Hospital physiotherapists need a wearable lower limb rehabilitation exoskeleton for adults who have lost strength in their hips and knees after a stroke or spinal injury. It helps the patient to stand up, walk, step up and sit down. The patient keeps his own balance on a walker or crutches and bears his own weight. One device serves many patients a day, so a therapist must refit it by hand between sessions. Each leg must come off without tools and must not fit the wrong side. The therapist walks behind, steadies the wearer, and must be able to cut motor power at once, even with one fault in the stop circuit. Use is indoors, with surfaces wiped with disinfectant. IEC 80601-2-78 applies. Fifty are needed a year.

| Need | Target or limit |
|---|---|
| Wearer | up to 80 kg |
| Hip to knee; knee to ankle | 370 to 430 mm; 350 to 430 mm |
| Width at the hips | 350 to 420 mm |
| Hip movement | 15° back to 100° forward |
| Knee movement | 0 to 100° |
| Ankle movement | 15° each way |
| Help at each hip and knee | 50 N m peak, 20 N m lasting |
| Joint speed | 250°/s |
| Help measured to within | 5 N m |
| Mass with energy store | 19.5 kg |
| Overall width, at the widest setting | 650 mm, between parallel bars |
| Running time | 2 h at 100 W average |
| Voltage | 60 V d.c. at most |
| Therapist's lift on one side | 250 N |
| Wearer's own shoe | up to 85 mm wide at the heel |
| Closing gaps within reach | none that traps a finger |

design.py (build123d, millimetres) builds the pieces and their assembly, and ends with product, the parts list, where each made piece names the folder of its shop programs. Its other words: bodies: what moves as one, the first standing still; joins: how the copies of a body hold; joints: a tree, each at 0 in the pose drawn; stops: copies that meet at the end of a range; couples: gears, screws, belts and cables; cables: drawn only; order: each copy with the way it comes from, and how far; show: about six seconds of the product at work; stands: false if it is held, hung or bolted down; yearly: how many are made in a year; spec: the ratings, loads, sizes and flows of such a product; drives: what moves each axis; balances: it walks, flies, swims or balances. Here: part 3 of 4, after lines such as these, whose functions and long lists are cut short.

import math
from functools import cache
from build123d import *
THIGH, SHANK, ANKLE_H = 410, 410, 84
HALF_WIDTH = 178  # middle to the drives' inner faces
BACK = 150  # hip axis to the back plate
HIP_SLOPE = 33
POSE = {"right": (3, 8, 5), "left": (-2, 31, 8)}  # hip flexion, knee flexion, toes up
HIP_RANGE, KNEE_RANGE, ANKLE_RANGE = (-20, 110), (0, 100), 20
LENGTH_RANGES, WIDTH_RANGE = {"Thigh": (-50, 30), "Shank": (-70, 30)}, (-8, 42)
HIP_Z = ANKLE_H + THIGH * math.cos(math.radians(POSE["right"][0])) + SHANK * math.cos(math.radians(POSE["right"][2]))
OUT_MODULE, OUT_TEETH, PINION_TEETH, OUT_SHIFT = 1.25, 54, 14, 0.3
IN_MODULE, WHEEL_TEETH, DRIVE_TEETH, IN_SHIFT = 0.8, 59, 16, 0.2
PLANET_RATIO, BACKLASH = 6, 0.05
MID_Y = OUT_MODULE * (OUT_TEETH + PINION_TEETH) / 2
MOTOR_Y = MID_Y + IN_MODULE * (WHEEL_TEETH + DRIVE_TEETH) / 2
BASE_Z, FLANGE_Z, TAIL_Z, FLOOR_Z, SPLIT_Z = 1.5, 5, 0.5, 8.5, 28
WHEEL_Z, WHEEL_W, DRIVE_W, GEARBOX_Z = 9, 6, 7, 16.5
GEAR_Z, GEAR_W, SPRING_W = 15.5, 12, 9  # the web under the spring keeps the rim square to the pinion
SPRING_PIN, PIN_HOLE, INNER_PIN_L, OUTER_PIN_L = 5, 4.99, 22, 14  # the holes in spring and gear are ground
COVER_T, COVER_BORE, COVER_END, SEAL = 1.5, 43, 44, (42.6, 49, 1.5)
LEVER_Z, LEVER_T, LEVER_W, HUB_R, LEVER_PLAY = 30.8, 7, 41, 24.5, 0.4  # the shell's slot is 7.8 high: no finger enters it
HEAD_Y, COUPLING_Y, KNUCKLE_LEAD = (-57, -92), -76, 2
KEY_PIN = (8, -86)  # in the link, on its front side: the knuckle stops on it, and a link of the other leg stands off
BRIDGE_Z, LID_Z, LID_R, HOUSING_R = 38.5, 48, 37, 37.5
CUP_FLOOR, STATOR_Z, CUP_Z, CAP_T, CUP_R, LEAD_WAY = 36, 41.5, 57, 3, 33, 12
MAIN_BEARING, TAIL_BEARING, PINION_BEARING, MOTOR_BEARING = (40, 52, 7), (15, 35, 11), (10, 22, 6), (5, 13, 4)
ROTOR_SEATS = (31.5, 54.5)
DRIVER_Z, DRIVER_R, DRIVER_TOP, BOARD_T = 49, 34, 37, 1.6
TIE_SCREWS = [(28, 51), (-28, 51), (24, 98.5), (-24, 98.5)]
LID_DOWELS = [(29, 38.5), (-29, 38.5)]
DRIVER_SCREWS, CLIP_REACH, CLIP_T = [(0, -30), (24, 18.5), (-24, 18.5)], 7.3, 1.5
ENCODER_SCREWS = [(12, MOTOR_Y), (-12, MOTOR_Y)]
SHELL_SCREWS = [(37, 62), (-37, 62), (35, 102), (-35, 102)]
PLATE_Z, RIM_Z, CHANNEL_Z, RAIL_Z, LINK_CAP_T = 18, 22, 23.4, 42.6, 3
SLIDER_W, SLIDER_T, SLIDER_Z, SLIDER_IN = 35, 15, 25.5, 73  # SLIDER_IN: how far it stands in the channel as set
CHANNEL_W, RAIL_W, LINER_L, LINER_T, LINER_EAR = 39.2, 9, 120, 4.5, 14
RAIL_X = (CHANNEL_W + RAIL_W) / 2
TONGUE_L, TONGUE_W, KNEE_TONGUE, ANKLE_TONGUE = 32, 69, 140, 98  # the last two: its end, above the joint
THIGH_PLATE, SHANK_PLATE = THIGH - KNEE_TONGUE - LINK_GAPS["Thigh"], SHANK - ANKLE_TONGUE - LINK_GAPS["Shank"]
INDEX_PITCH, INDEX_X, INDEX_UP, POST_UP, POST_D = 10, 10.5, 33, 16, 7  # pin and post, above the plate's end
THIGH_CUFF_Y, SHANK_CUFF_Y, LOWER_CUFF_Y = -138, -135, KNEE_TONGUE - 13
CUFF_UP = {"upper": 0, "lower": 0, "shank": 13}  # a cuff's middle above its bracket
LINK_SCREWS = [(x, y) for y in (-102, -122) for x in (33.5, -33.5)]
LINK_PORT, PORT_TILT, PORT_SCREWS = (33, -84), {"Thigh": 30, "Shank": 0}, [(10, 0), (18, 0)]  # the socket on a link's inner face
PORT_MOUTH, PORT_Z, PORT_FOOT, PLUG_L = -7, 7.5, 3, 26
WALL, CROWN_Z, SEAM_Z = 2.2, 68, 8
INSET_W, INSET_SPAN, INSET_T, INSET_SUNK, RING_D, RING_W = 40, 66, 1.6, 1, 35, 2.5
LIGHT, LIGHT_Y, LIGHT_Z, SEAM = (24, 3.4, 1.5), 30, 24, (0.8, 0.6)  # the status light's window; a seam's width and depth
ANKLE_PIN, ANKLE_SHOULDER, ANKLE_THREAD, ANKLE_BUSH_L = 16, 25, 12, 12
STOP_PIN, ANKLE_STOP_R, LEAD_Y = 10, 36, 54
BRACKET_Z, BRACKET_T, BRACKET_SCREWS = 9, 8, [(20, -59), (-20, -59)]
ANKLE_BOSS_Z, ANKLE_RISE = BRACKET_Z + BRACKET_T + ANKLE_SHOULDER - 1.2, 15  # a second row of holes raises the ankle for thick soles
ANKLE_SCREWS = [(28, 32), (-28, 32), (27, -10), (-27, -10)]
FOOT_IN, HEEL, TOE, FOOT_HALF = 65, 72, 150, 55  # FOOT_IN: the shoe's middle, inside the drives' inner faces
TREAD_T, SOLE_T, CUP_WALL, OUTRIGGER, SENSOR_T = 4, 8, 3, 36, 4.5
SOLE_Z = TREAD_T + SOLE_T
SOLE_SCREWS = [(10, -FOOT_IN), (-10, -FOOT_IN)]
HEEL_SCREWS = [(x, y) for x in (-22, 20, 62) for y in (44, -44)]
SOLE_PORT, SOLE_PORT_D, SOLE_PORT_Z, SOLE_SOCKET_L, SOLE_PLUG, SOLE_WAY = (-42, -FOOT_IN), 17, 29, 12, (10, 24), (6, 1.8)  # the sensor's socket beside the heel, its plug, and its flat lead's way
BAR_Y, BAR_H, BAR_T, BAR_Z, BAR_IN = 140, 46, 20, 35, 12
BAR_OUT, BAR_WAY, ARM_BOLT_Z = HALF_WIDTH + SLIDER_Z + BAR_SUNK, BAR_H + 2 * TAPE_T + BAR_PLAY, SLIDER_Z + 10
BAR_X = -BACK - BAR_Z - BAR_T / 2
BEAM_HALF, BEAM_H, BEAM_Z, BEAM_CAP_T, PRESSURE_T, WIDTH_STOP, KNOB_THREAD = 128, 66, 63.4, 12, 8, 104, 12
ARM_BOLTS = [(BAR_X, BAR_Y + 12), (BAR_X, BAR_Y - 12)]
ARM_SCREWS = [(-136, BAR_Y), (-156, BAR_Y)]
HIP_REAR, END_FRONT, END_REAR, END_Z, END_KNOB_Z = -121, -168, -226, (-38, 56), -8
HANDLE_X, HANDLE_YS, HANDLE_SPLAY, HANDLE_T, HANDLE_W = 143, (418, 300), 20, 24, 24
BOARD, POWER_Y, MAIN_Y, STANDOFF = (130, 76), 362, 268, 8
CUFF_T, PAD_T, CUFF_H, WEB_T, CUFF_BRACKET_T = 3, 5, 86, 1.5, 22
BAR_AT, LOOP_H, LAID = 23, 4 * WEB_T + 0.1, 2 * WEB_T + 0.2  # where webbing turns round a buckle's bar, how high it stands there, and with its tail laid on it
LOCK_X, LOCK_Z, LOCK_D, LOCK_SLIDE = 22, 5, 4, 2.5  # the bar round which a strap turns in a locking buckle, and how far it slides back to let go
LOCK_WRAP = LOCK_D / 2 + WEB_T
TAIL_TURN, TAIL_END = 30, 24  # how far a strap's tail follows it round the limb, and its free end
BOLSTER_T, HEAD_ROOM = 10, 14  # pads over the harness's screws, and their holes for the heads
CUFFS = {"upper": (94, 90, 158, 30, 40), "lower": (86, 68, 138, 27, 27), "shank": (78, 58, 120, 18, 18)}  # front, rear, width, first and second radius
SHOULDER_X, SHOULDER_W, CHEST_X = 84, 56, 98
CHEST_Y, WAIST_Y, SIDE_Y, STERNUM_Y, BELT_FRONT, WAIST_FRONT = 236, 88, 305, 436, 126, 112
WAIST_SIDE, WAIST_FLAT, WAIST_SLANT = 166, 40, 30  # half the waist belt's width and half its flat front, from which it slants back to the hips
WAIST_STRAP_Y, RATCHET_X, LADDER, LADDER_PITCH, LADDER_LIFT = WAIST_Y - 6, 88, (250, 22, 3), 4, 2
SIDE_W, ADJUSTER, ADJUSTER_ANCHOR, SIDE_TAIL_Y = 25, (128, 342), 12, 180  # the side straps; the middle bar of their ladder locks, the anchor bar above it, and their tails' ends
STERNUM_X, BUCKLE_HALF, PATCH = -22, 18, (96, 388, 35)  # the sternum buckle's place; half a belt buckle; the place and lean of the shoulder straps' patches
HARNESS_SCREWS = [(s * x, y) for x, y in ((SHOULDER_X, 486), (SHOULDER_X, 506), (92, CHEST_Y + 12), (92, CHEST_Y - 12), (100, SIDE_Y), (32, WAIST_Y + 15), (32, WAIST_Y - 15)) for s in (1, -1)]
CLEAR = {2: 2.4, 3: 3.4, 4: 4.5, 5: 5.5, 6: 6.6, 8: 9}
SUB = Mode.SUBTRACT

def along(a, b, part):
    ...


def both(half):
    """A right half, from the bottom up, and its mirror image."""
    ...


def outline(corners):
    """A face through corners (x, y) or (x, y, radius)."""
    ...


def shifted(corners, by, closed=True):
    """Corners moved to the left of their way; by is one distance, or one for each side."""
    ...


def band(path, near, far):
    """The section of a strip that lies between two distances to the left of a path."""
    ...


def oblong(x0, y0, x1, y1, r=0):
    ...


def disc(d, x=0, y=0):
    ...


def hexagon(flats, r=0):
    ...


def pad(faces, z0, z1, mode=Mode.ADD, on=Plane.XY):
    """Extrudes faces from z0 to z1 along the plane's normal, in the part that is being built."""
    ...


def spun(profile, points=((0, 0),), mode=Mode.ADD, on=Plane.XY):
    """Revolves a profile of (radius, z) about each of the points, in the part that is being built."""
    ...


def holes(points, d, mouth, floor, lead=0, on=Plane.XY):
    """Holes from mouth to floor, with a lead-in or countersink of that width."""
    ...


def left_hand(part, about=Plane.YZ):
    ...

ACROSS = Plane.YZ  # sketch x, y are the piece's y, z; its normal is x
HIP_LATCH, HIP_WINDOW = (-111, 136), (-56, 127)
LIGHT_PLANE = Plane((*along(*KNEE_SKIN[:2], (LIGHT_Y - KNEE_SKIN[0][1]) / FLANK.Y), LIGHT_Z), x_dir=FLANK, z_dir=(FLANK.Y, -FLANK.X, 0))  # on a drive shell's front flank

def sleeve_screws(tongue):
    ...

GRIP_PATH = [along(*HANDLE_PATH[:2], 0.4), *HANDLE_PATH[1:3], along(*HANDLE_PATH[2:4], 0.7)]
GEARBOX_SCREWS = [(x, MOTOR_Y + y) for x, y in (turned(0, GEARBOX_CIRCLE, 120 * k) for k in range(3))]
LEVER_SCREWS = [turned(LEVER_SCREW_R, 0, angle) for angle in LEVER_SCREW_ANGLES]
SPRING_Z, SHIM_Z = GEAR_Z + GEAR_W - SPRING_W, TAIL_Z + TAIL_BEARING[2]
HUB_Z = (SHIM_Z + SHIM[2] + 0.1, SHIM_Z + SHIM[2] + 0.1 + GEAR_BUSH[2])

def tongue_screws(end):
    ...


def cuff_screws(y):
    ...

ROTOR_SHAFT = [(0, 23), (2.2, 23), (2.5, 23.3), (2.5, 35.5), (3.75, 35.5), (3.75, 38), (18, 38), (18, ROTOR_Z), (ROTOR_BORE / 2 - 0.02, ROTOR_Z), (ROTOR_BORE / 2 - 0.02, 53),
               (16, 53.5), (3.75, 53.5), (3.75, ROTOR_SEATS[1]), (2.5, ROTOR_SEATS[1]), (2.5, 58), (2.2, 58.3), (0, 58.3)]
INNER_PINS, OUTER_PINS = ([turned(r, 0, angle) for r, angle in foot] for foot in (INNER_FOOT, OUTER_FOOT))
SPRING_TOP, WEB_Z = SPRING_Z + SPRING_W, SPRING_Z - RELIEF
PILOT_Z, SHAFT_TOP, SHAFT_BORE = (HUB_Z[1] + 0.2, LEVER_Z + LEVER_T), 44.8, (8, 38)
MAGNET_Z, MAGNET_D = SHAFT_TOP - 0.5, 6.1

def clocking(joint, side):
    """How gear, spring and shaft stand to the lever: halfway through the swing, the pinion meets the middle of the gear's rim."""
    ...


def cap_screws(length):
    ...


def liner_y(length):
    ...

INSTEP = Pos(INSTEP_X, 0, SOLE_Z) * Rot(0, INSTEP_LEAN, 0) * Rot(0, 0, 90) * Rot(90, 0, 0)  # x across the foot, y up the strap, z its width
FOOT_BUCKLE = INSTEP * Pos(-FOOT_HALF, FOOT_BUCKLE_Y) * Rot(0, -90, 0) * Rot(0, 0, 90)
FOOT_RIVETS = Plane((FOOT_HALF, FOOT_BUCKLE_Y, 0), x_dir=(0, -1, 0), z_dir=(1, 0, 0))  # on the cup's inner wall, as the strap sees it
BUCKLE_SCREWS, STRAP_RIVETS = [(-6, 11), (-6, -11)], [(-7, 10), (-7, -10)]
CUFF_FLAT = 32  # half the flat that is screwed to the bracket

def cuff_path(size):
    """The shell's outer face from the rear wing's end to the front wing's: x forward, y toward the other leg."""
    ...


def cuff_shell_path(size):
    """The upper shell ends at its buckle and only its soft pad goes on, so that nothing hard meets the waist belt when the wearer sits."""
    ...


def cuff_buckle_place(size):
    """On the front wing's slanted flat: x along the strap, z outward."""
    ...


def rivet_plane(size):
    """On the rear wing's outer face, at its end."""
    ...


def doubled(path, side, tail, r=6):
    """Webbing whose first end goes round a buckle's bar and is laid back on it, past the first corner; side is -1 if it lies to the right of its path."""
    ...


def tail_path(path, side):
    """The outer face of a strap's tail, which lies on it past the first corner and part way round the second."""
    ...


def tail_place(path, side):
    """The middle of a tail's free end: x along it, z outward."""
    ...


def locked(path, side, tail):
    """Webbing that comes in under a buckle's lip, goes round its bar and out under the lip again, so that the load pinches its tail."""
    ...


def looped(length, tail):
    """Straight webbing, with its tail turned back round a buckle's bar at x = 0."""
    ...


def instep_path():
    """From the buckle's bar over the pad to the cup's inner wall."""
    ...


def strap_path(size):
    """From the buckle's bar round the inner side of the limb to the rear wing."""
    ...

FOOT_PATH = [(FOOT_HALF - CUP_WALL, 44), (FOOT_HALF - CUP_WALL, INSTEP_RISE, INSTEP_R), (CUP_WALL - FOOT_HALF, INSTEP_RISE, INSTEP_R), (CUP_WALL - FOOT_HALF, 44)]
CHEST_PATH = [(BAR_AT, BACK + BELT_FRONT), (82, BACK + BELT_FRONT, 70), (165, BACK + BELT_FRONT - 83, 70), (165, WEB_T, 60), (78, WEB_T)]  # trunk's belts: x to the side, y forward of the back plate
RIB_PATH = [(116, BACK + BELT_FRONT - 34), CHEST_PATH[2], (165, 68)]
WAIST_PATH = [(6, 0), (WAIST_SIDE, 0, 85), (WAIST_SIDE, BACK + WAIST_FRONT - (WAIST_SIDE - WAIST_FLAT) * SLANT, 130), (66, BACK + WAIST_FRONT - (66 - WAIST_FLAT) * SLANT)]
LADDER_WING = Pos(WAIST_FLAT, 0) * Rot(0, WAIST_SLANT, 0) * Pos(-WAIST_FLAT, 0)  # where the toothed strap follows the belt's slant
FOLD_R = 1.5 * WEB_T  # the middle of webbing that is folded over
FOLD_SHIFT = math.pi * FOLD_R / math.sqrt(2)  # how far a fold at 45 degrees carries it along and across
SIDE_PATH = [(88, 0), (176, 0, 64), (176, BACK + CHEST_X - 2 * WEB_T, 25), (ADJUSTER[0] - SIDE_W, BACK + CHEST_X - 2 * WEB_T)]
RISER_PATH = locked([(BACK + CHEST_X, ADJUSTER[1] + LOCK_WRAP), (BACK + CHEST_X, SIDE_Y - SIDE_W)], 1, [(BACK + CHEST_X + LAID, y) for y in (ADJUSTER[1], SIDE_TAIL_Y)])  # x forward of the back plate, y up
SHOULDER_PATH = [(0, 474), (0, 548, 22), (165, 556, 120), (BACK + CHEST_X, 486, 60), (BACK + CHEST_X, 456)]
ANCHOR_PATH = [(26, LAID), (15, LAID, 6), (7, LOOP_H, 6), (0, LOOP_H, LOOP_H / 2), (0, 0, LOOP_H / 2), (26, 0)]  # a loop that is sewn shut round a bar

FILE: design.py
# path, the strip's two faces to the left of it
STRIPS = {
    **{f"{size} cuff shell": (cuff_shell_path(size), 0, CUFF_T) for size in CUFFS},
    **{f"{size} cuff pad": (cuff_path(size), CUFF_T, CUFF_T + PAD_T) for size in CUFFS},
    **{f"{size} cuff strap": (locked(strap_path(size), -1, tail_path(strap_path(size), -1)), -WEB_T, 0) for size in CUFFS},
    "instep strap": (FOOT_PATH, 0, PAD_T), "instep webbing": (locked(instep_path(), 1, tail_path(instep_path(), 1)), 0, WEB_T),
    "chest belt": (doubled(CHEST_PATH, 1, 60, 74), 0, WEB_T), "rib pad": (RIB_PATH, -PAD_T, 0),
    "waist webbing": (WAIST_PATH, 0, WEB_T), "waist pad": (WAIST_PATH, WEB_T, WEB_T + PAD_T),
    "sternum strap": (looped(SHOULDER_X + 10 - STERNUM_X - BAR_AT, 46), 0, WEB_T), "sternum loop": (looped(SHOULDER_X + 10 + STERNUM_X - BAR_AT, 14), 0, WEB_T),
    "side strap": (SIDE_PATH, 0, WEB_T), "side riser": (RISER_PATH, 0, WEB_T), "anchor loop": (ANCHOR_PATH, 0, WEB_T), "shoulder strap": (SHOULDER_PATH, -PAD_T, 0),
    "shoulder webbing": ([along(*SHOULDER_PATH[1:3], 0.4), *SHOULDER_PATH[2:4], (BACK + CHEST_X, STERNUM_Y + 16)], 0, WEB_T), "handle grip": (GRIP_PATH, -HANDLE_W / 2 - 2, -HANDLE_W / 2 + 6),
}


def strip(name, width, corner=0):
    """A strip of that width along z, with its end corners rounded."""
    path, near, far = STRIPS[name]
    with BuildPart() as piece:
        pad(band(path, near, far), -width / 2, width / 2)
        if corner:
            ends = [shifted(path, (near + far) / 2, False)[k] for k in (0, -1)]
            fillet([e for e in piece.edges() if any(math.dist(tuple(e.center())[:2], p[:2]) < 0.01 for p in ends) and abs(e.center().Z) > 1], corner)
    return piece.part


def cuff_layer(name, size, grow):
    """Shell or pad of a cuff. The shank's is narrow behind the calf and rises to a guard over the shin."""
    if size != "shank":
        return strip(name, CUFF_H - 10 + 2 * grow, 14)
    top, low, narrow = 52 + grow, -84 - grow, 23 + grow
    with BuildPart() as layer:
        add(Pos(0, 0, (top + low) / 2) * strip(name, top - low, 14))
        pad([outline([(-90, narrow), (12, narrow, 8), (CUFF_FLAT - 3, top, 5), (CUFF_FLAT, top), (CUFF_FLAT, 90), (-90, 90)]), oblong(-90, -120, CUFF_FLAT, -narrow)], -100, 1, SUB, Plane.XZ)
        pad(outline([(-40, -narrow), (-12, -narrow), (7, low, 12), (22, low), (22, -120), (-40, -120)]), -14, 6, SUB, Plane(cuff_buckle_place(size)))
        fillet([e for e in layer.edges().filter_by(Axis.X) if abs(e.center().Y - cuff_path(size)[0][1]) < 0.01 and e.center().X < 0], 7)
    return layer.part


def cuff_mount(size):
    return cuff_screws(-CUFF_UP[size])


def cuff_shell(size):
    with BuildPart() as shell:
        add(cuff_layer(f"{size} cuff shell", size, 0))
        holes(cuff_mount(size), CLEAR[5], 1, -CUFF_T - 1, on=Plane.XZ)
        holes(BUCKLE_SCREWS, CLEAR[3], 1, -CUFF_T - 1, on=Plane(cuff_buckle_place(size)))
        holes(STRAP_RIVETS, 4.1, 1, -CUFF_T - 1, on=rivet_plane(size))
    return shell.part


def cuff_pad(size):
    with BuildPart() as cushion:
        add(cuff_layer(f"{size} cuff pad", size, 5))
        holes(cuff_mount(size), 11, 0, -12, on=Plane.XZ)
        holes(BUCKLE_SCREWS, 8, 0, -12, on=Plane(cuff_buckle_place(size)))
        holes(STRAP_RIVETS, 8, 0, -12, on=rivet_plane(size))
    return cushion.part


def cuff_strap(size):
    with BuildPart() as strap:
        add(strip(f"{size} cuff strap", 38))
        holes(STRAP_RIVETS, 4.1, WEB_T + 1, -1, on=rivet_plane(size))
    return strap.part


def make_upper_cuff_shell():
    return cuff_shell("upper")


def make_lower_cuff_shell():
    return cuff_shell("lower")


def make_shank_cuff_shell_right():
    return cuff_shell("shank")


def make_shank_cuff_shell_left():
    return left_hand(cuff_shell("shank"), Plane.XY)


def make_upper_cuff_pad():
    return cuff_pad("upper")


def make_lower_cuff_pad():
    return cuff_pad("lower")


def make_shank_cuff_pad_right():
    return cuff_pad("shank")


def make_shank_cuff_pad_left():
    return left_hand(cuff_pad("shank"), Plane.XY)


def make_upper_cuff_strap():
    return cuff_strap("upper")


def make_lower_cuff_strap():
    return cuff_strap("lower")


def make_shank_cuff_strap():
    return cuff_strap("shank")


BRACKET_WELLS, BRACKET_WELL = [(y, CUFF_BRACKET_T / 2) for y in (5.5, -5.5)], (5, 2)


def make_cuff_bracket():
    with BuildPart() as bracket:
        pad(oblong(-CUFF_FLAT, -12, CUFF_FLAT, 12, 3), 0, CUFF_BRACKET_T)
        for s in (1, -1):
            holes(BRACKET_WELLS, BRACKET_WELL[0], s * CUFF_FLAT, s * (CUFF_FLAT - BRACKET_WELL[1]), on=ACROSS)
        pad(oblong(-18, -13, 18, 13), 4, CUFF_BRACKET_T, SUB)
        holes(cuff_screws(0), CLEAR[5], 0, CUFF_BRACKET_T)
    return bracket.part


def make_instep_strap():
    with BuildPart() as strap:
        add(strip("instep strap", 62, 12))
        holes(BUCKLE_SCREWS, 8, 0, -12, on=Plane(INSTEP.inverse() * FOOT_BUCKLE))
        holes(STRAP_RIVETS, 8, 0, -12, on=FOOT_RIVETS)
    return strap.part


def make_instep_webbing():
    with BuildPart() as webbing:
        add(strip("instep webbing", 38))
        holes(STRAP_RIVETS, 4.1, WEB_T + 1, -1, on=FOOT_RIVETS)
    return webbing.part


def belt(name, width, corner, screws, level):
    with BuildPart() as piece:
        add(strip(name, width, corner))
        holes([(x, y - level) for x, y in screws], CLEAR[4], 1, -11, on=Plane.XZ)
    return piece.part


def make_chest_belt():
    return belt("chest belt", 50, 3, [p for p in HARNESS_SCREWS if p[0] > 0 and abs(p[1] - CHEST_Y) < 20], CHEST_Y)


def make_rib_pad():
    return strip("rib pad", 74, 16)


def make_waist_pad():
    return belt("waist pad", 84, 36, [(32, 15), (32, -15)], 0)


def make_waist_webbing():
    return belt("waist webbing", 50, 12, [(32, 15), (32, -15)], 0)


@cache
def make_side_strap_right():
    """From the back plate round the ribs, folded upward, and through the ladder lock on the shoulder strap: its tail lets out 130 mm, and draws in as much."""
    x, front = ADJUSTER[0], BACK + CHEST_X  # x to the side, y forward of the back plate, z up from the strap's level
    crease = Plane((x + FOLD_SHIFT, front - WEB_T, 0), x_dir=(0, -1, 0), z_dir=(-1, 0, 1))
    across = SIDE_W / math.sqrt(2)
    with BuildPart() as strap:
        add(belt("side strap", SIDE_W, 0, [p for p in HARNESS_SCREWS if p[0] > 0 and p[1] == SIDE_Y], SIDE_Y))
        add(Plane((x, 0, -SIDE_Y), x_dir=(0, 1, 0), z_dir=(1, 0, 0)).location * strip("side riser", SIDE_W))
        pad(oblong(-2 * WEB_T - 0.1, -2 * SIDE_W, 2 * WEB_T + 0.1, 0), -2 * SIDE_W, 2 * SIDE_W, SUB, crease)
        fold = crease.location * Edge.make_helix(2 * math.pi * FOLD_R, math.pi * FOLD_R, FOLD_R, lefthand=True)
        sweep(crease.location * Plane.XZ.location * oblong(FOLD_R - WEB_T / 2, -across, FOLD_R + WEB_T / 2, across), fold, is_frenet=True)
    return strap.part


def make_side_strap_left():
    return left_hand(make_side_strap_right())


def make_anchor_loop():
    return strip("anchor loop", SIDE_W)


def make_shoulder_webbing():
    return strip("shoulder webbing", 20)


@cache
def make_shoulder_strap_right():
    chest = Plane.YZ.offset(BACK + CHEST_X - PAD_T)  # sketch x is up, y outward
    half = SHOULDER_W / 2
    with BuildPart() as strap:
        add(strip("shoulder strap", SHOULDER_W))
        pad(outline([(456, -half), (456, half), (412, half, 50), (372, half + 42, 12), (328, half + 26, 14), (350, -half + 18, 40), (404, -half, 70)]), 0, PAD_T, on=chest)
        holes([(y, x - SHOULDER_X) for x, y in HARNESS_SCREWS if x > 0 and y > 470], CLEAR[4], -1, PAD_T + 1, on=Plane.YZ)
    return strap.part


def make_shoulder_strap_left():
    return left_hand(make_shoulder_strap_right(), Plane.XY)


def flat_piece(w, h, t, r):
    with BuildPart() as piece:
        pad(oblong(-w / 2, -h / 2, w / 2, h / 2, r), 0, t)
    return piece.part


def make_back_pad():
    with BuildPart() as cushion:
        pad(outline(both([(72, -150, 20), (72, 70, 40), (52, 106, 40), (52, 150, 24)])), 0, 12)
    return cushion.part


def bolster(x0, y0, x1, y1):
    """A pad in which the heads of the harness's screws lie sunk."""
    with BuildPart() as cushion:
        pad(oblong(x0, y0, x1, y1, 12), 0, BOLSTER_T)
        holes([(x, y) for x, y in HARNESS_SCREWS if x0 < x < x1 and y0 < y < y1], HEAD_ROOM, 0, BOLSTER_T)
    return cushion.part


def make_side_pad():
    return bolster(73, 208, 112, 470)


def make_shoulder_bolster():
    return bolster(SHOULDER_X - SHOULDER_W / 2, 474, SHOULDER_X + SHOULDER_W / 2, 520)


def make_sacral_pad():
    return bolster(-55, WAIST_Y - 42, 55, WAIST_Y + 42)


def make_lumbar_pad():
    return flat_piece(96, 34, 12, 12)


def make_chest_pad():
    return flat_piece(104, 74, PAD_T, 14)


def make_sternum_strap():
    return strip("sternum strap", 25)


def make_sternum_loop():
    return strip("sternum loop", 25)


def make_strap_patch():
    return flat_piece(24, 24, WEB_T, 2)


def ladder_tooth(x):
    """The gap behind a tooth, seen from the strap's edge; its steep face looks toward the middle."""
    top = LADDER_LIFT + LADDER[2]
    return outline([(x, top), (x + LADDER_PITCH - 1, top - 1.2), (x + LADDER_PITCH - 1, top)])


def make_waist_strap():
    end, top = (LADDER_WING * Pos(LADDER[0] / 2, 0)).position, LADDER_LIFT + LADDER[2]
    with BuildPart() as strap:  # z = 0 on the belt's flat front
        pad(band([(0, 0), (WAIST_FLAT, 0, 50), (end.X, end.Z)], LADDER_LIFT, top), -LADDER[1] / 2, LADDER[1] / 2, on=Plane.XZ)
        fillet([e for e in strap.edges() if e.center().X > end.X and abs(e.center().Y) > 1], 6)
        pad([ladder_tooth(x) for x in range(14 * LADDER_PITCH, LADDER[0] // 2 - 8, LADDER_PITCH)], 3 - LADDER[1] / 2, LADDER[1] / 2 - 3, SUB, Plane(LADDER_WING * Plane.XZ.location))
        mirror(about=Plane.YZ)
        spun([(0, top), (4.5, top), (4.5, top + 1.6, 1.5), (0, top + 1.6)])  # the rivet in its middle
    return strap.part


def make_ratchet_buckle():
    with BuildPart() as ratchet:  # z = 0 on the belt, x from the strap's middle
        add(Pos(RATCHET_X, 0) * webbing_buckle(46, 28, 10, (-14, 14)))
        pad(oblong(0, -LADDER[1] / 2 - 0.3, LADDER[0], LADDER[1] / 2 + 0.3), LADDER_LIFT, LADDER_LIFT + LADDER[2], SUB)
        pad(ladder_tooth(RATCHET_X), -7, 7, on=Plane.XZ)  # pawl
        pad(outline([(RATCHET_X + x, z, r) for x, z, r in ((-10, 10, 0), (8, 10, 0), (22, 13, 0), (22, 15.5, 1), (-10, 14, 3))]), -8, 8, on=Plane.XZ)  # lever
    return ratchet.part


def make_buckle_body():
    with BuildPart() as body:
        pad(outline([(-17, -15, 4), (13.8, -22, 3), (13.8, 22, 3), (-17, 15, 4)]), 0, 8)
        chamfer(body.edges().group_by(Axis.Z)[-1], 1.5)
        pad(oblong(-18, -8.2, 6, 8.2), 5, 8, SUB)
        holes(BUCKLE_SCREWS, 3, 0, 7)
    return body.part


def make_buckle_release():
    with BuildPart() as tab:
        pad(outline([(-24, 9), (-14, 5), (5, 5), (5, 9.5, 1), (-14, 10.5), (-23, 13, 1)]), -8, 8, on=Plane.XZ)
    return tab.part


def lock_lip(x):
    """The section of the lip that pinches a strap's tail against the bar at x."""
    return outline([(x + LOCK_WRAP, LAID, WEB_T), (x + LOCK_WRAP + 4, LAID, 0.5), (x + LOCK_WRAP + 4, LAID + 3, 1), (x + LOCK_WRAP, LAID + 3, 1)])


@cache
def make_buckle_bar():
    with BuildPart() as frame:
        pad(oblong(13.8, -22.5, LOCK_X + LOCK_WRAP + 4, 22.5, 2) - oblong(LOCK_X - LOCK_WRAP - LOCK_SLIDE, -19.5, 2 * LOCK_X, 19.5), LAID, LAID + 3)
        pad(lock_lip(LOCK_X), -19.5, 19.5, on=Plane.XZ)
    return frame.part


def make_buckle_slide():
    """The strap's own pull draws it along the frame's sides against the lip."""
    with BuildPart() as slide:
        pad(disc(LOCK_D, LOCK_X, LOCK_Z), -19.5, 19.5, on=Plane.XZ)
        pad([oblong(LOCK_X - 2.5, s * 19.2, LOCK_X + 2.5, s * 23.5) for s in (1, -1)], LAID - 1, LAID + 4)
        add(make_buckle_bar(), mode=SUB)
    return slide.part


def make_ladder_lock():
    half = SIDE_W / 2 + 0.5
    with BuildPart() as lock:  # x from its middle bar toward the lip
        pad([oblong(-ADJUSTER_ANCHOR - 3, s * half, LOCK_WRAP + 4, s * (half + 3), 1.2) for s in (1, -1)], 0, LOCK_Z + 2.5)
        pad([lock_lip(0), disc(LOCK_D, 0, LOCK_Z), disc(LOOP_H - 2 * WEB_T - 0.1, -ADJUSTER_ANCHOR, LOOP_H / 2)], -half, half, on=Plane.XZ)
    return lock.part


def buckle_socket(web):
    with BuildPart() as socket:
        pad(oblong(-BUCKLE_HALF, -web / 2 - 4, 10, web / 2 + 4, 3), 0, 8)
        chamfer(socket.edges().group_by(Axis.Z)[-1], 1.2)
        pad(oblong(-10, -web / 2 - 1.5, 11, web / 2 + 1.5), 1.5, 6.5, SUB)
        pad([oblong(-8, s * (web / 2), 2, s * (web / 2 + 6)) for s in (1, -1)], 0, 8, SUB)  # where fingers squeeze the prongs
    return socket.part


def buckle_tongue(web):
    prong = [(10, -2), (10, 1.3), (2, 1.3), (2, 3.8), (-4, 3.8, 2), (-7.5, -0.5)]
    with BuildPart() as tongue:
        pad(oblong(10, -web / 2 - 4, BUCKLE_HALF, web / 2 + 4, 3), 0, 8)
        chamfer(tongue.edges().group_by(Axis.Z)[-1], 1.2)
        pad([outline([(x, s * (web / 2 + y), *r) for x, y, *r in prong]) for s in (1, -1)], 1.7, 6.3)
    return tongue.part


def buckle_loop(web):
    with BuildPart() as loop:
        pad(oblong(BUCKLE_HALF, -web / 2 - 3.5, BAR_AT + 6, web / 2 + 3.5, 2.5) - oblong(BUCKLE_HALF + 2, -web / 2 - 0.5, BAR_AT + 3, web / 2 + 0.5), WEB_T, WEB_T + 3)
    return loop.part


def make_pull_ring():
    with BuildPart() as ring:
        pad(outline(both([(19, -32, 18), (19, 0, 5)])) - outline(both([(15.5, -28.5, 14.5), (15.5, -3.5, 2)])), 0, 3.5)
        fillet(ring.edges().group_by(Axis.Z)[-1], 1.2)
    return ring.part


def webbing_buckle(length, width, height, windows):
    with BuildPart() as buckle:
        pad(oblong(-length / 2, -width / 2, length / 2, width / 2, 4), 0, height)
        chamfer(buckle.edges().group_by(Axis.Z)[-1], 1.2)
        pad([oblong(x - 2.5, 3.5 - width / 2, x + 2.5, width / 2 - 3.5, 1) for x in windows], 0, height, SUB)
    return buckle.part


# ======================================================================== standard parts
HEADS = {"ISO4762": {3: (5.5, 3), 4: (7, 4), 5: (8.5, 5), 6: (10, 6), 8: (13, 8)}, "ISO7380": {3: (5.7, 1.65), 4: (7.6, 2.2), 5: (9.5, 2.75), 6: (10.5, 3.3)}, "TAPPING": {2.9: (5.5, 2.4)}}

def screw(standard):
    kind, size = standard.split()
    d, length = (float(v) for v in size.lstrip("M").split("x"))
    across, high = (2.24 * d, 0) if kind == "ISO10642" else HEADS[kind][d]
    head = {"ISO10642": [(d / 2, -0.62 * d), (across / 2, 0)], "ISO4762": [(d / 2, 0), (across / 2, 0), (across / 2, high, 0.1 * d)]}.get(kind, [(d / 2, 0), (across / 2, 0), (across / 2, 0.3 * high), (0.3 * across, high)])
    with BuildPart() as part:
        spun([(0, -length), (0.4 * d, -length), (d / 2, 0.1 * d - length), *head, (0, high)])
        pad(hexagon(0.6 * d), high - 0.4 * d, high, SUB)
    return part.part


def rod(d, z0, z1, bore=0):
    with BuildPart() as part:
        spun([(bore / 2, z0), (d / 2, z0), (d / 2, z1), (bore / 2, z1)])
    return part.part


def hardened_dowel(d, length):
    with BuildPart() as pin:
        spun([(0, 0), (0.45 * d, 0), (d / 2, 0.18 * d), (d / 2, length, 0.08 * d), (0, length)])
    return pin.part


def bearing_ring(size, outer):
    bore, outside, width = size
    shoulder = bore + 0.32 * (outside - bore)
    return rod(outside, 0, width, shoulder + 0.5) if outer else rod(shoulder, 0, width, bore)


def make_ankle_bush():
    r = ANKLE_PIN / 2
    with BuildPart() as bush:
        spun([(r + 0.03, 1 - ANKLE_BUSH_L), (r + 0.6, 1 - ANKLE_BUSH_L), (r + 1, 1.8 - ANKLE_BUSH_L), (r + 1, 0), (r + 4, 0), (r + 4, 1), (r + 0.03, 1)])
    return bush.part


def make_ankle_pin():
    r, screw_r, top = ANKLE_PIN / 2, ANKLE_THREAD / 2, ANKLE_SHOULDER
    with BuildPart() as pin:  # z = 0 at the shoulder's end
        spun([(0, -18), (screw_r - 1, -18), (screw_r, -17), (screw_r, -3), (4.8, -3), (4.8, 0), (r - 0.3, 0), (r, 0.3), (r, top), (12, top), (12, top + 10), (11, top + 11), (0, top + 11)])
        pad(Rot(0, 0, 30) * hexagon(8), top + 4.5, top + 11, SUB)
    return pin.part


def make_rivet():
    grip = CUFF_T + WEB_T + 1
    with BuildPart() as rivet:
        spun([(0, 2.4), (3.5, 2.4, 2.3), (3.5, 0), (2, 0), (2, -grip), (3.5, -grip), (3.5, -grip - 2.4, 2.3), (0, -grip - 2.4)])
    return rivet.part


def make_standoff():
    with BuildPart() as post:
        pad(hexagon(5.5), 0, STANDOFF)
        pad(disc(3), -6, 0)
        holes([(0, 0)], 3, STANDOFF, 2)
    return post.part


# ======================================================================== where each copy stands, what it moves with, and the order of assembly
PLACES, BODIES, JOINS, JOINTS, COUPLES, DRIVES, STOPS, ORDER, CABLES = {}, {"trunk": []}, [], [], [], [], [], [], []
FLIP = Rot(180, 0, 0)
OUT, IN, UP, DOWN = (0, 0, 1), (0, 0, -1), (0, 1, 0), (0, -1, 0)
RIGHT, LEFT = [-1, 0, 0], [1, 0, 0]  # the wearer faces -y
TRUNK = Location(Plane((0, BACK, HIP_Z), x_dir=RIGHT, z_dir=(0, 1, 0)))


def point(frame, x=0, y=0, z=0):
    return [round(v, 4) for v in (frame * Pos(x, y, z)).position]


def way(frame, direction):
    return [round(v, 6) for v in ((frame * Pos(*direction)).position - frame.position).normalized()]


def copy_of(piece, body, place):
    PLACES.setdefault(piece, []).append(place)
    BODIES.setdefault(body, []).append(name := f"{piece}-{len(PLACES[piece])}")
    return name


def copies_at(piece, body, frame, points, z, turn=Rot()):
    return [copy_of(piece, body, frame * Pos(x, y, z) * turn) for x, y in points]


def join(how, base, *others):
    JOINS.extend([other, base, how] for other in others)


def steps(frame, *moves):
    """Steps of assembly from (copies, direction in the frame, travel); copies alone are laid down first."""
    listed = lambda c: c if isinstance(c, list) else [c]
    return [m if isinstance(m, dict) else {"put": listed(m[0]), "from": way(frame, m[1]), "travel": m[2]} if isinstance(m, tuple) else {"put": listed(m)} for m in moves]


def group(name, frame, *moves):
    ORDER.append({"group": name, "steps": steps(frame, *moves)})
    return "@" + name


def threaded(*copies):
    return {"put": list(copies), "in_place": "threaded"}


def bearing(piece, place, housing_body, shaft_body, shaft=None, housing=None):
    """A bearing that is pressed onto its shaft or into its housing; its other ring is a sliding fit."""
    rings = [copy_of(piece + " outer ring", housing_body, place), copy_of(piece + " inner ring", shaft_body, place)]
    join("press", shaft or housing, rings[bool(shaft)])
    return rings


def meshed(angle, teeth, follower_teeth):
    """How a gear stands that meshes from above with one turned by angle."""
    return 270 + 180 / follower_teeth - (angle - 90) * teeth / follower_teeth


def drive(side, joint, at, swing, fixed, moving, axis, pose, limits):
    """A series elastic drive in the frame at, with its lever turned by swing. Gives the name of its group."""
    name = f"{side} {joint.lower()}"
    mid, slow, fast = f"{name} pinion shaft", f"{name} carrier", f"{name} rotor"
    gear_turn = swing + clocking(joint, side)
    mid_turn = meshed(gear_turn, OUT_TEETH, PINION_TEETH)
    out, motor = at * Rot(0, 0, gear_turn), at * Pos(0, MOTOR_Y)
    middle, carrying = at * Pos(0, MID_Y) * Rot(0, 0, mid_turn), motor * Rot(0, 0, meshed(mid_turn, WHEEL_TEETH, DRIVE_TEETH))
    housing, lid, cap = (copy_of(p, fixed, at) for p in ("Drive housing", "Drive lid", "Motor cap"))

    pinion, wheel = copy_of("Pinion shaft", mid, middle), copy_of("Intermediate wheel", mid, middle)
    join("glue", pinion, wheel)
    pinion_set = group(f"{name} pinion set", at, pinion, (wheel, IN, 20),
                       (bearing("Pinion bearing", middle * Pos(0, 0, FLOOR_Z - PINION_BEARING[2]), fixed, mid, pinion), IN, 10))
    pinion_bearing = bearing("Pinion bearing", middle * Pos(0, 0, SPLIT_Z + 0.5), fixed, mid, pinion)

    shaft, gear, spring = (copy_of(p, moving, out) for p in ("Output shaft", "Output gear", "Torsion spring"))
    lever = copy_of(f"{joint} lever {side}", moving, at * Rot(0, 0, swing))
    inner_pins = copies_at(f"Hardened dowel {SPRING_PIN}x{INNER_PIN_L}", moving, out, INNER_PINS, LEVER_Z + LEVER_T, FLIP)
    outer_pins = copies_at(f"Hardened dowel {SPRING_PIN}x{OUTER_PIN_L}", moving, out, OUTER_PINS, SPRING_TOP - OUTER_PIN_L)
    magnet, bush = copy_of("Joint encoder magnet", moving, out * Pos(0, 0, MAGNET_Z)), copy_of("Gear bush", moving, out * Pos(0, 0, HUB_Z[0]))
    cover, seal = copy_of("Gear cover", fixed, at * Pos(0, 0, SPLIT_Z)), copy_of("Felt ring", fixed, at * Pos(0, 0, SPLIT_Z + COVER_T))
    join("glue", shaft, magnet)
    join("glue", cover, seal)
    join("press", gear, bush, *outer_pins)
    join("press", lever, *inner_pins)
    join("press", spring, *inner_pins, *outer_pins)
    sealed_cover, pinned_lever = group(f"{name} gear cover", at, cover, (seal, OUT, 5)), group(f"{name} pinned lever", at, lever, (inner_pins, IN, 15))
    sprung_gear = group(f"{name} sprung gear", at, gear, (bush, IN, 20), (outer_pins, OUT, 15), (spring, OUT, 15))
    output_set = group(f"{name} output set", at, shaft, (magnet, OUT, 5), (bearing("Main bearing", at * Pos(0, 0, BRIDGE_Z), fixed, moving, shaft), OUT, 12), (pinned_lever, IN, 40),
                       (copies_at("Countersunk screw M4x16, thread lock", moving, out, LEVER_SCREWS, SHAFT_TOP), OUT, 20), (sealed_cover, IN, 35), (sprung_gear, IN, 30),
                       (copy_of("Shim ring", moving, out * Pos(0, 0, SHIM_Z)), IN, 15), (bearing("Tail bearing", at * Pos(0, 0, TAIL_Z), fixed, moving, shaft), IN, 12))

    ring, carrier, sun = copy_of("Gearbox ring", fixed, motor), copy_of("Gearbox carrier", slow, carrying), copy_of("Gearbox sun", fast, motor)
    drive_pinion = copy_of("Drive pinion", slow, carrying)
    join("glue", carrier, drive_pinion)
    carrier_bearing = bearing("Motor bearing", motor * Pos(0, 0, FLOOR_Z - MOTOR_BEARING[2]), fixed, slow, housing=housing)
    gearbox = group(f"{name} gearbox", at, [ring, carrier], (drive_pinion, IN, 10))

    rotor_shaft, rotor = copy_of("Rotor shaft", fast, motor), copy_of("Motor rotor", fast, motor * Pos(0, 0, STATOR_Z))
    stator = [copy_of(p, fixed, motor * Pos(0, 0, STATOR_Z)) for p in ("Motor stator", "Motor windings")]
    join("glue", lid, stator[0])
    lid_set = group(f"{name} lid set", at, lid, (gearbox, IN, 10), (copies_at("Countersunk screw M3x12, thread lock", fixed, at, GEARBOX_SCREWS, CUP_FLOOR), OUT, 40), (stator, OUT, 25))
    rotor_magnet = copy_of("Motor encoder magnet", fast, motor * Pos(0, 0, ROTOR_SHAFT[-1][1]))
    join("glue", rotor_shaft, rotor, rotor_magnet, sun)  # retaining compound takes the play out of the flat
    lower, upper = (bearing("Motor bearing", motor * Pos(0, 0, z), fixed, fast, rotor_shaft) for z in ROTOR_SEATS)
    rotor_set = group(f"{name} rotor set", at, rotor_shaft, (rotor, OUT, 25), (lower, IN, 15), (sun, IN, 10), (upper, OUT, 8), (rotor_magnet, OUT, 5))

    dowels, heat_pad = copies_at("Hardened dowel 4x12", fixed, at, LID_DOWELS, SPLIT_Z - 6), copy_of("Thermal pad", fixed, at)
    join("press", housing, *dowels)
    join("glue", lid, heat_pad)
    unit = group(f"{name} drive", at, housing, (dowels, OUT, 12), (carrier_bearing, OUT, 25), (pinion_set, OUT, 35), (output_set, OUT, 35), (pinion_bearing, OUT, 10), (lid_set, OUT, 45), (rotor_set, OUT, 40), (cap, OUT, 10),
                 (copies_at("Countersunk screw M4x40, thread lock", fixed, at, TIE_SCREWS, CUP_Z + CAP_T), OUT, 45), (copy_of("Motor encoder", fixed, motor * Pos(0, 0, CUP_Z + CAP_T)), OUT, 8),
                 (copies_at("Button screw M3x8", fixed, at, ENCODER_SCREWS, CUP_Z + CAP_T + 3.1), OUT, 12), (heat_pad, OUT, 15),
                 (copy_of("Driver board", fixed, at * Pos(0, 0, DRIVER_Z)), OUT, 15), ([copy_of("Cable clip", fixed, at * Pos(x, y, DRIVER_Z + BOARD_T) * Rot(0, 0, 180 * (x < 0))) for x, y in DRIVER_SCREWS if x], OUT, 12),
                 ([copy_of("Button screw M3x8", fixed, at * Pos(x, y, DRIVER_Z + BOARD_T + CLIP_T * bool(x))) for x, y in DRIVER_SCREWS], OUT, 12))

    JOINTS.append({"name": name, "type": "hinge", "on": fixed, "moves": moving, "at": point(at, z=LEVER_Z), "axis": axis, "range": [limits[0] - pose, limits[1] - pose]})
    JOINTS.extend({"name": body, "type": "hinge", "on": fixed, "moves": body, "at": point(place, z=z), "axis": axis} for body, place, z in ((mid, middle, GEAR_Z), (slow, motor, GEARBOX_Z), (fast, motor, STATOR_Z)))
    COUPLES.extend([{"follows": mid, "drive": name, "ratio": -OUT_TEETH / PINION_TEETH, "between": [pinion, gear]},
                    {"follows": slow, "drive": mid, "ratio": -WHEEL_TEETH / DRIVE_TEETH, "between": [drive_pinion, wheel]},
                    {"follows": fast, "drive": slow, "ratio": PLANET_RATIO, "between": [sun, carrier], "unit": True}])
    # 85 to 1 at an efficiency of 0.85: the motor's 0.5 N m would give 36 N m; the driver limits it to 25 lasting, and to 50 (0.7 N m, 7.7 A) at peak
    DRIVES.append({"joint": name, "by": [stator[0], rotor], "rated": 25, "peak": 50, "speed": 280, "brake": False})
    return unit


def trim(shell, body, at, s):
    """The steps that put the inset, its ring and the status window into a drive's shell."""
    inset, ring = copy_of("Joint inset", body, at * Pos(0, 0, CROWN_Z - INSET_SUNK)), copy_of("Joint ring", body, at * Pos(0, 0, CROWN_Z - INSET_SUNK + INSET_T - 0.6))
    origin, along_flank, outward = (Vector(s * v.X, v.Y, v.Z) for v in (LIGHT_PLANE.origin, LIGHT_PLANE.x_dir, LIGHT_PLANE.z_dir))
    flank = at * Plane(origin, along_flank, outward).location
    window = copy_of("Status window", body, flank * Pos(0, 0, -LIGHT[2]))
    join("glue", inset, shell, ring)
    join("glue", shell, window)
    return (inset, OUT, 5), (ring, OUT, 5), *steps(flank, (window, OUT, 5))


def buckle(body, at, wall):
    """A quick-release buckle and the screws that hold it from behind a wall."""
    return [copy_of(p, body, at) for p in ("Buckle body", "Buckle release", "Buckle bar", "Buckle slide")], copies_at("Button screw M3x8", body, at, BUCKLE_SCREWS, -wall, FLIP)


def cuff(size, side, s, body, frame, y):
    """The steps that put a cuff on its link, with its bracket at y."""
    hand = f" {side}" if size == "shank" else ""
    at = frame * Location(Plane((0, y + CUFF_UP[size], PLATE_Z - CUFF_BRACKET_T), x_dir=(s, 0, 0), z_dir=(0, s, 0)))
    shell, cushion, strap = (copy_of(f"{size.title()} cuff {p}", body, at) for p in ("shell" + hand, "pad" + hand, "strap"))
    place = at * cuff_buckle_place(size)
    clasp, screws = buckle(body, place, CUFF_T)
    join("glue", shell, cushion)  # hook-and-loop tape
    riveted = lambda piece, z: (copies_at(piece, body, at * rivet_plane(size).location, STRAP_RIVETS, z), (-s, 0, 0), 10)
    padded = group(f"{side} {size} cuff", place, shell, (clasp, OUT, 15), (screws, IN, 10), {"put": [cushion], "from": way(at, UP), "travel": 100})
    moves = [(copy_of("Cuff bracket", body, frame * Pos(0, y, PLATE_Z - CUFF_BRACKET_T)), IN, 25), (padded, IN, 25),
             (copies_at("Button screw M5x35, thread lock", body, frame, cuff_screws(y), PLATE_Z - CUFF_BRACKET_T - CUFF_T, FLIP), IN, 40),
             threaded(strap), riveted("Large washer", WEB_T), riveted("Rivet", WEB_T + 1)]
    # a pull ring or a patch on the tail keeps it from running out of the buckle; the ring hangs in a sewn loop
    tail = at * tail_place(strap_path(size), -1)
    end = copy_of("Strap patch", body, tail) if size == "shank" else copy_of("Pull ring", body, tail * Rot(0, 0, 90 - 90 * s) * Pos(0, -2))
    join("sew", strap, end)
    return moves + steps(tail, (end, OUT, 10))


def port_frame(kind, s, top):
    return top * Pos(-s * LINK_PORT[0], LINK_PORT[1], PLATE_Z) * Rot(0, 0, 90 - s * (90 + PORT_TILT[kind])) * FLIP


def plug_frame(kind, s, top):
    """At the socket's mouth, with z along the plug."""
    return port_frame(kind, s, top) * Pos(PORT_MOUTH, 0, PORT_Z) * Rot(0, -90, 0)


def link(kind, side, s, upper, lower, top, bottom, length, tongue):
    """The steps that build a telescopic link onto the tongue of its lower end. top and bottom are the frames of its two joints."""
    name = f"{side} {kind.lower()}"
    bar, stop = copy_of(f"{kind} slider", lower, bottom * Pos(0, tongue, SLIDER_Z)), copy_of("Stop sleeve", upper, top * Pos(0, POST_UP - length))
    liners = [copy_of("Slide liner", upper, top * Location(Plane((k * CHANNEL_W / 2, liner_y(length), SLIDER_Z + SLIDER_T / 2), x_dir=(0, k, 0), z_dir=(-k, 0, 0)))) for k in (1, -1)]
    index = top * Pos(INDEX_X, INDEX_UP - length, PLATE_Z) * FLIP
    plunger = [copy_of("Index plunger body", upper, index), copy_of("Index plunger pin", f"{name} pin", index)]
    JOINTS.append({"name": f"{name} pin", "type": "slide", "on": upper, "moves": f"{name} pin", "at": point(index), "axis": way(top, IN), "range": [0, 5], "holds_by": plunger})
    JOINTS.append({"name": f"{name} length", "type": "slide", "on": upper, "moves": lower, "at": point(top, 0, liner_y(length), SLIDER_Z + SLIDER_T / 2), "axis": way(top, DOWN), "range": list(LENGTH_RANGES[kind]),
                   "after": {f"{name} pin": 5}, "holds_by": [plunger[1], bar]})
    plate, key = copy_of(f"{kind} plate", upper, top), copy_of("Hardened dowel 4x12", upper, top * Pos(s * KEY_PIN[0], KEY_PIN[1], PLATE_Z))
    join("press", plate, key)
    port = port_frame(kind, s, top)
    STOPS.extend({"joint": f"{name} length", "at": end, "between": [bar, stop]} for end in LENGTH_RANGES[kind])
    return [(bar, OUT, 10), (copies_at("Countersunk screw M5x20, thread lock", lower, bottom, tongue_screws(tongue), PLATE_Z, FLIP), IN, 25), (liners[0], (1, 0, 0), 10), (liners[1], (-1, 0, 0), 10),
            (plate, IN, 30), (stop, OUT, 25), (key, OUT, 25), (copy_of(f"{kind} cap", upper, top * Pos(0, 0, RAIL_Z)), OUT, 10),
            (copies_at("Button screw M4x10, thread lock", upper, top, cap_screws(length), RAIL_Z + LINK_CAP_T), OUT, 15), (plunger, IN, 15),
            (copy_of("Link socket", upper, port), IN, 10), (copies_at("Button screw M3x8", upper, port, PORT_SCREWS, PORT_FOOT), IN, 20),
            (copy_of(f"{kind} sleeve", lower, bottom), OUT, 45), (copies_at("Cover screw", lower, bottom, sleeve_screws(tongue), PLATE_Z + 5, FLIP), IN, 20),
            (copy_of(f"{kind} shell {side}", upper, top), OUT, 50), (copies_at("Cover screw", upper, top, LINK_SCREWS, PLATE_Z, FLIP), IN, 15),
            (copy_of("Post screw", upper, top * Pos(0, POST_UP - length, PLATE_Z) * FLIP), IN, 42)]


def foot(side, s, body, ankle):
    at = ankle * Location(Plane((0, -ANKLE_H, -FOOT_IN), x_dir=(s, 0, 0), z_dir=(0, 1, 0)))
    over = Rot() if s > 0 else FLIP
    plate, tread = copy_of("Foot plate", body, at * Pos(0, 0, TREAD_T + SOLE_T / 2) * over), copy_of("Foot tread", body, at * Pos(0, 0, TREAD_T / 2) * over)
    cup, sensor = copy_of(f"Heel cup {side}", body, at), copy_of("Sole sensor", body, at * Pos(0, 0, SOLE_Z))
    bumper = copy_of("Foot bumper", body, at * Pos(0, -s * (FOOT_IN + BRACKET_Z + BRACKET_T + 0.3), SOLE_Z) * Rot(0, 0, 90 + 90 * s))
    place = at * INSTEP * Rot(0, 90 - 90 * s, 0)
    strap, buckle_place = copy_of("Instep strap", body, place), place * INSTEP.inverse() * FOOT_BUCKLE
    clasp, screws = buckle(body, buckle_place, CUP_WALL)
    join("glue", plate, tread, sensor, bumper)
    webbing, riveted = copy_of("Instep webbing", body, place), place * FOOT_RIVETS.location
    tail = place * tail_place(instep_path(), 1)
    patch = copy_of("Strap patch", body, tail)
    join("sew", webbing, strap, patch)
    port = at * Pos(SOLE_PORT[0], s * SOLE_PORT[1], SOLE_PORT_Z - CUP_WALL)
    socket = steps(port, (copy_of("Sole socket", body, port), IN, 30), (copy_of("Sole socket nut", body, port * Pos(0, 0, CUP_WALL)), OUT, 12))
    binding = group(f"{side} binding", buckle_place, cup, *socket, (clasp, OUT, 15), (screws, IN, 10), threaded(webbing),
                    *((copies_at(piece, body, riveted, STRAP_RIVETS, z), IN, 10) for piece, z in (("Large washer", WEB_T), ("Rivet", WEB_T + 1))), *steps(tail, (patch, OUT, 10)))
    return group(f"{side} foot", at, plate, (tread, IN, 10), (copy_of("Foot block", body, ankle), OUT, 10),
                 (copies_at("Button screw M5x20, thread lock", body, at, [(x, s * y) for x, y in SOLE_SCREWS], TREAD_T, FLIP), IN, 25), (sensor, OUT, 8), (binding, OUT, 45),
                 (copies_at("Countersunk screw M3x6, thread lock", body, at, HEEL_SCREWS, SOLE_Z + 3), OUT, 10), threaded(strap)), bumper, copy_of("Sole plug", body, port * Pos(0, 0, SOLE_SOCKET_L))


def leg(side, s):
    """s is 1 on the right and -1 on the left."""
    hip, knee, toes = POSE[side]
    pelvis, upper_thigh, lower_thigh, upper_shank, lower_shank, shoe = (f"{side} {n}" for n in ("pelvic arm", "upper thigh", "lower thigh", "upper shank", "lower shank", "foot"))
    root = Location(Plane((-s * HALF_WIDTH, 0, HIP_Z), x_dir=(0, -s, 0), z_dir=(-s, 0, 0)))
    hip_at, thigh_at = root * Rot(0, 0, s * HIP_SLOPE), root * Rot(0, 0, s * hip)
    knee_at = thigh_at * Pos(0, -THIGH)
    shank_at = knee_at * Rot(0, 0, -s * knee)
    ankle_at = shank_at * Pos(0, -SHANK)
    foot_at = ankle_at * Rot(0, 0, s * toes)
    handed = lambda points: [(s * x, y) for x, y in points]
    knob = lambda body, frame: copy_of("Wing knob", body, frame * Location(Plane((s * (RAIL_X + RAIL_W / 2), COUPLING_Y, SLIDER_Z + SLIDER_T / 2), x_dir=(0, 1, 0), z_dir=(s, 0, 0))))

    # pelvic arm and hip
    bar = copy_of("Slide bar", pelvis, TRUNK * Pos(0, BAR_Y, BAR_Z + BAR_T / 2) * Rot(0, 0, 90 - 90 * s))
    JOINTS.append({"name": f"{side} width", "type": "slide", "on": "trunk", "moves": pelvis, "at": point(TRUNK, s * WIDTH_STOP, BAR_Y, BAR_Z + BAR_T / 2), "axis": way(root, OUT), "range": list(WIDTH_RANGE),
                   "after": {"width knob": 180}, "holds_by": ["Pressure plate-1", bar]})
    STOPS.extend({"joint": f"{side} width", "at": end, "between": [bar, f"Dowel 8x35-{1 if s > 0 else 2}"]} for end in WIDTH_RANGE)
    hip_drive = drive(side, "Hip", hip_at, s * (hip - HIP_SLOPE), pelvis, upper_thigh, RIGHT, hip, HIP_RANGE)
    shell, pan, skirt_piece = (copy_of(f"Hip {p} {side}", pelvis, root) for p in ("shell", "inner cover", "skirt"))
    plugs = [copy_of(p, pelvis, root * Pos(s * x, y, CROWN_Z)) for p, (x, y) in (("Hip hatch", HIP_LATCH), ("Hip window", HIP_WINDOW))]
    join("glue", pan, skirt_piece)
    join("glue", shell, *plugs)
    hip_cover = group(f"{side} hip cover", root, shell, *trim(shell, pelvis, hip_at, s), (plugs, OUT, 8))
    hip_pan = group(f"{side} hip pan", root, pan, (skirt_piece, OUT, 10))
    hip_unit = group(f"{side} hip unit", root, hip_drive, (copy_of(f"Pelvic arm {side}", pelvis, root), OUT, 10), (copies_at("Countersunk screw M5x20, thread lock", pelvis, hip_at, tongue_screws(KNEE_TONGUE), PLATE_Z, FLIP), IN, 25),
                     (copy_of(f"Arm cover {side}", pelvis, root), OUT, 35), (copies_at("Cover screw", pelvis, root, handed(ARM_SCREWS), SLIDER_Z + SLIDER_T - 5, FLIP), IN, 25),
                     (bar, IN, 10), (copies_at("Cap screw M8x20, thread lock", pelvis, root, handed(ARM_BOLTS), ARM_BOLT_Z), OUT, 30), (hip_pan, IN, 30), (hip_cover, OUT, 65),
                     (copies_at("Cover screw", pelvis, hip_at, SHELL_SCREWS, 0, FLIP), IN, 15), (copy_of(f"End housing {side}", pelvis, root), OUT, 100),
                     (copy_of("Wing knob", pelvis, root * Location(Plane((s * BAR_X, BAR_Y + BAR_H / 2 + 4.5, END_KNOB_Z), x_dir=(1, 0, 0), z_dir=(0, 1, 0)))), UP, 45))

    # thigh and knee
    thigh_steps = link("Thigh", side, s, upper_thigh, lower_thigh, thigh_at, knee_at, THIGH_PLATE, KNEE_TONGUE)
    knee_drive = drive(side, "Knee", knee_at, -s * knee, lower_thigh, upper_shank, LEFT, knee, KNEE_RANGE)
    shell = copy_of(f"Knee shell {side}", lower_thigh, knee_at)
    knee_cover = group(f"{side} knee cover", knee_at, shell, *trim(shell, lower_thigh, knee_at, s))
    thigh = group(f"{side} thigh", knee_at, knee_drive, *thigh_steps, (copy_of(f"Knee inner cover {side}", lower_thigh, knee_at), IN, 30), (knee_cover, OUT, 65),
                  (copies_at("Cover screw", lower_thigh, knee_at, SHELL_SCREWS, 0, FLIP), IN, 15),
                  *cuff("upper", side, s, upper_thigh, thigh_at, THIGH_CUFF_Y), *cuff("lower", side, s, lower_thigh, knee_at, LOWER_CUFF_Y))

    # shank, ankle and foot
    shank_steps = link("Shank", side, s, upper_shank, lower_shank, shank_at, ankle_at, SHANK_PLATE, ANKLE_TONGUE)
    block, bracket = copy_of("Ankle block", lower_shank, ankle_at), copy_of("Foot bracket", shoe, foot_at)
    bushes = [copy_of("Ankle bush", lower_shank, ankle_at * place) for place in (Pos(0, 0, ANKLE_BOSS_Z), Pos(0, 0, PLATE_Z) * FLIP)]
    stop = copy_of("Hardened dowel 10x20", shoe, foot_at * Pos(0, ANKLE_STOP_R, BRACKET_Z))
    join("press", block, *bushes)
    join("press", bracket, stop)
    JOINTS.append({"name": f"{side} ankle", "type": "hinge", "on": lower_shank, "moves": shoe, "at": point(ankle_at, z=SLIDER_Z), "axis": RIGHT, "range": [-ANKLE_RANGE - toes, ANKLE_RANGE - toes], "holds_by": "load"})  # the wearer's foot moves it
    STOPS.extend({"joint": f"{side} ankle", "at": end - toes, "between": [stop, block]} for end in (-ANKLE_RANGE, ANKLE_RANGE))
    stirrup = group(f"{side} stirrup", foot_at, bracket, (stop, OUT, 12))
    sole, bumper, sole_plug = foot(side, s, shoe, foot_at)
    shank = group(f"{side} shank", ankle_at, block, (bushes[0], OUT, 15), (bushes[1], IN, 15), *shank_steps, (stirrup, IN, 15),
                  (copy_of("Ankle pin", shoe, foot_at * Pos(0, 0, BRACKET_Z + BRACKET_T)), OUT, 50), (copy_of("Thin nut M12, thread lock", shoe, foot_at * Pos(0, 0, BRACKET_Z) * FLIP), IN, 15), (copy_of("Ankle cover", lower_shank, ankle_at), OUT, 50),
                  (copies_at("Cover screw", lower_shank, ankle_at, ANKLE_SCREWS, PLATE_Z + 5, FLIP), IN, 20), *cuff("shank", side, s, upper_shank, shank_at, SHANK_CUFF_Y),
                  (sole, IN, 60), (copies_at("Countersunk screw M5x20, thread lock", shoe, foot_at, BRACKET_SCREWS, BRACKET_Z + BRACKET_T), OUT, 25), (bumper, OUT, 30), *steps(foot_at, (sole_plug, UP, 8)))

    leg_cables(s, (pelvis, upper_thigh, lower_thigh, upper_shank, lower_shank, shoe), root, hip_at, thigh_at, knee_at, shank_at, ankle_at, foot_at)
    coupled = lambda kind, link_set, body, frame: [*steps(frame, (link_set, DOWN, 35), (knob(body, frame), (s, 0, 0), 40)), *steps(plug := plug_frame(kind, s, frame), (copy_of("Link plug", body, plug), OUT, 10))]
    return group(f"{side} leg", root, hip_unit, *coupled("Thigh", thigh, upper_thigh, thigh_at), *coupled("Shank", shank, upper_shank, shank_at))


def harness():
    """The steps that put the pads, straps and belts on the back plate."""
    on = lambda piece, place: copy_of(piece, "trunk", place)
    front = lambda x, y, ahead: TRUNK * Pos(x, y, -ahead) * Rot(0, 180, 0)
    round_trunk = lambda y, s: TRUNK * Pos(0, y) * Rot(0, 0, 90 - 90 * s) * Rot(-90, 0, 0)
    screws = lambda length, level, thick: [(copies_at(piece, "trunk", TRUNK, [p for p in HARNESS_SCREWS if abs(p[1] - level) < 20], -thick - lift, FLIP), IN, 15)
                                           for piece, lift in (("Large washer", 0), (f"Button screw M4x{length}, thread lock", 1))]
    pads = [on("Back pad", front(0, 365, 0)), on("Lumbar pad", front(0, 168, 0))]
    over_shoulders = [Location(Plane((-s * SHOULDER_X, BACK, HIP_Z), x_dir=(0, -1, 0), z_dir=RIGHT)) for s in (1, -1)]
    shoulders = [on(f"Shoulder strap {side}", place) for side, place in zip(POSE, over_shoulders)]
    trims = [on("Shoulder webbing", place) for place in over_shoulders]
    belts, ribs, webbings, waists = ([on(piece, round_trunk(y, s)) for s in (1, -1)] for piece, y in (("Chest belt", CHEST_Y), ("Rib pad", CHEST_Y), ("Waist webbing", WAIST_Y), ("Waist pad", WAIST_Y)))
    sides = [on(f"Side strap {side}", round_trunk(SIDE_Y, 1)) for side in POSE]
    over_screws = lambda s, lift: TRUNK * Pos(0, 0, -lift - BOLSTER_T * (s > 0)) * Rot(0, 90 - 90 * s, 0)
    side_pads, bolsters = ([on(piece, over_screws(s, lift)) for s in (1, -1)] for piece, lift in (("Side pad", WEB_T), ("Shoulder bolster", PAD_T)))
    sacral_pad, chest_pad = on("Sacral pad", over_screws(1, WEB_T + PAD_T)), on("Chest pad", front(0, CHEST_Y, BACK + BELT_FRONT - PAD_T))
    clasp = lambda kind, at: [on(f"{kind} buckle", at), on(f"{kind} buckle tongue", at), on(f"{kind} buckle loop", at), on(f"{kind} buckle loop", at * Rot(0, 0, 180))]
    chest_buckle, sternum_buckle = clasp("Chest", front(0, CHEST_Y, BACK + BELT_FRONT)), clasp("Sternum", front(STERNUM_X, STERNUM_Y, BACK + CHEST_X))
    sternums = [on(piece, round_trunk(STERNUM_Y, s) * Pos(s * STERNUM_X + BAR_AT, BACK + CHEST_X)) for piece, s in (("Sternum strap", 1), ("Sternum loop", -1))]
    ladder_at = front(0, WAIST_STRAP_Y, BACK + WAIST_FRONT)
    ladder, ratchets = on("Waist strap", ladder_at), [on("Ratchet buckle", ladder_at * Rot(0, 0, turn) * LADDER_WING) for turn in (180, 0)]
    clips = [on("Sternum slider", front(s * (SHOULDER_X - 8), STERNUM_Y, BACK + CHEST_X + WEB_T)) for s in (1, -1)]
    patches = [on("Strap patch", front(s * PATCH[0], PATCH[1], BACK + CHEST_X) * Rot(0, 0, -s * PATCH[2])) for s in (1, -1)]
    adjusters = [front(s * ADJUSTER[0], ADJUSTER[1], BACK + CHEST_X) * Rot(0, 0, -90) for s in (1, -1)]
    locks = [on("Ladder lock", place) for place in adjusters]
    anchors = [on("Anchor loop", place * Pos(LOOP_H / 2 - ADJUSTER_ANCHOR, 0) * Rot(0, 0, 180) * Rot(90, 0, 0)) for place in adjusters]
    tabs = [on("Strap patch", front(s * ADJUSTER[0], SIDE_TAIL_Y + TAIL_END / 2, BACK + CHEST_X + LAID)) for s in (1, -1)]
    join("glue", "Back plate-1", *pads)  # hook-and-loop tape, as under the pads over the screws
    join("glue", sacral_pad, *waists)
    join("sew", chest_pad, chest_buckle[0], belts[0])  # the belts run round the buckle's bars, and their tails are laid on hook-and-loop tape
    for k in (0, 1):
        join("glue", side_pads[k], belts[k], sides[k])
        join("glue", bolsters[k], shoulders[k])
        join("sew", belts[k], ribs[k])
        join("sew", webbings[k], waists[k], ratchets[k])
        join("sew", shoulders[k], anchors[k], trims[k], sternums[k], patches[k])
        join("sew", sternums[k], clips[k], sternum_buckle[3 - k])
        join("sew", anchors[k], locks[k])
        join("sew", sides[k], tabs[k])
    return [(pads, IN, 20), threaded(*shoulders), *screws(10, 496, PAD_T), threaded(*trims), (locks, IN, 15), threaded(*anchors), threaded(*sides), *screws(8, SIDE_Y, WEB_T), (chest_buckle, IN, 15), threaded(*belts), *screws(8, CHEST_Y, WEB_T), threaded(*ribs),
            threaded(*webbings), threaded(*waists), *screws(12, WAIST_Y, WEB_T + PAD_T), ([*side_pads, *bolsters, sacral_pad], IN, 15), (chest_pad, OUT, 15),
            (sternum_buckle, IN, 15), threaded(*sternums), ([ladder, *ratchets], IN, 15), (tabs + patches, IN, 15), (clips, IN, 15)]
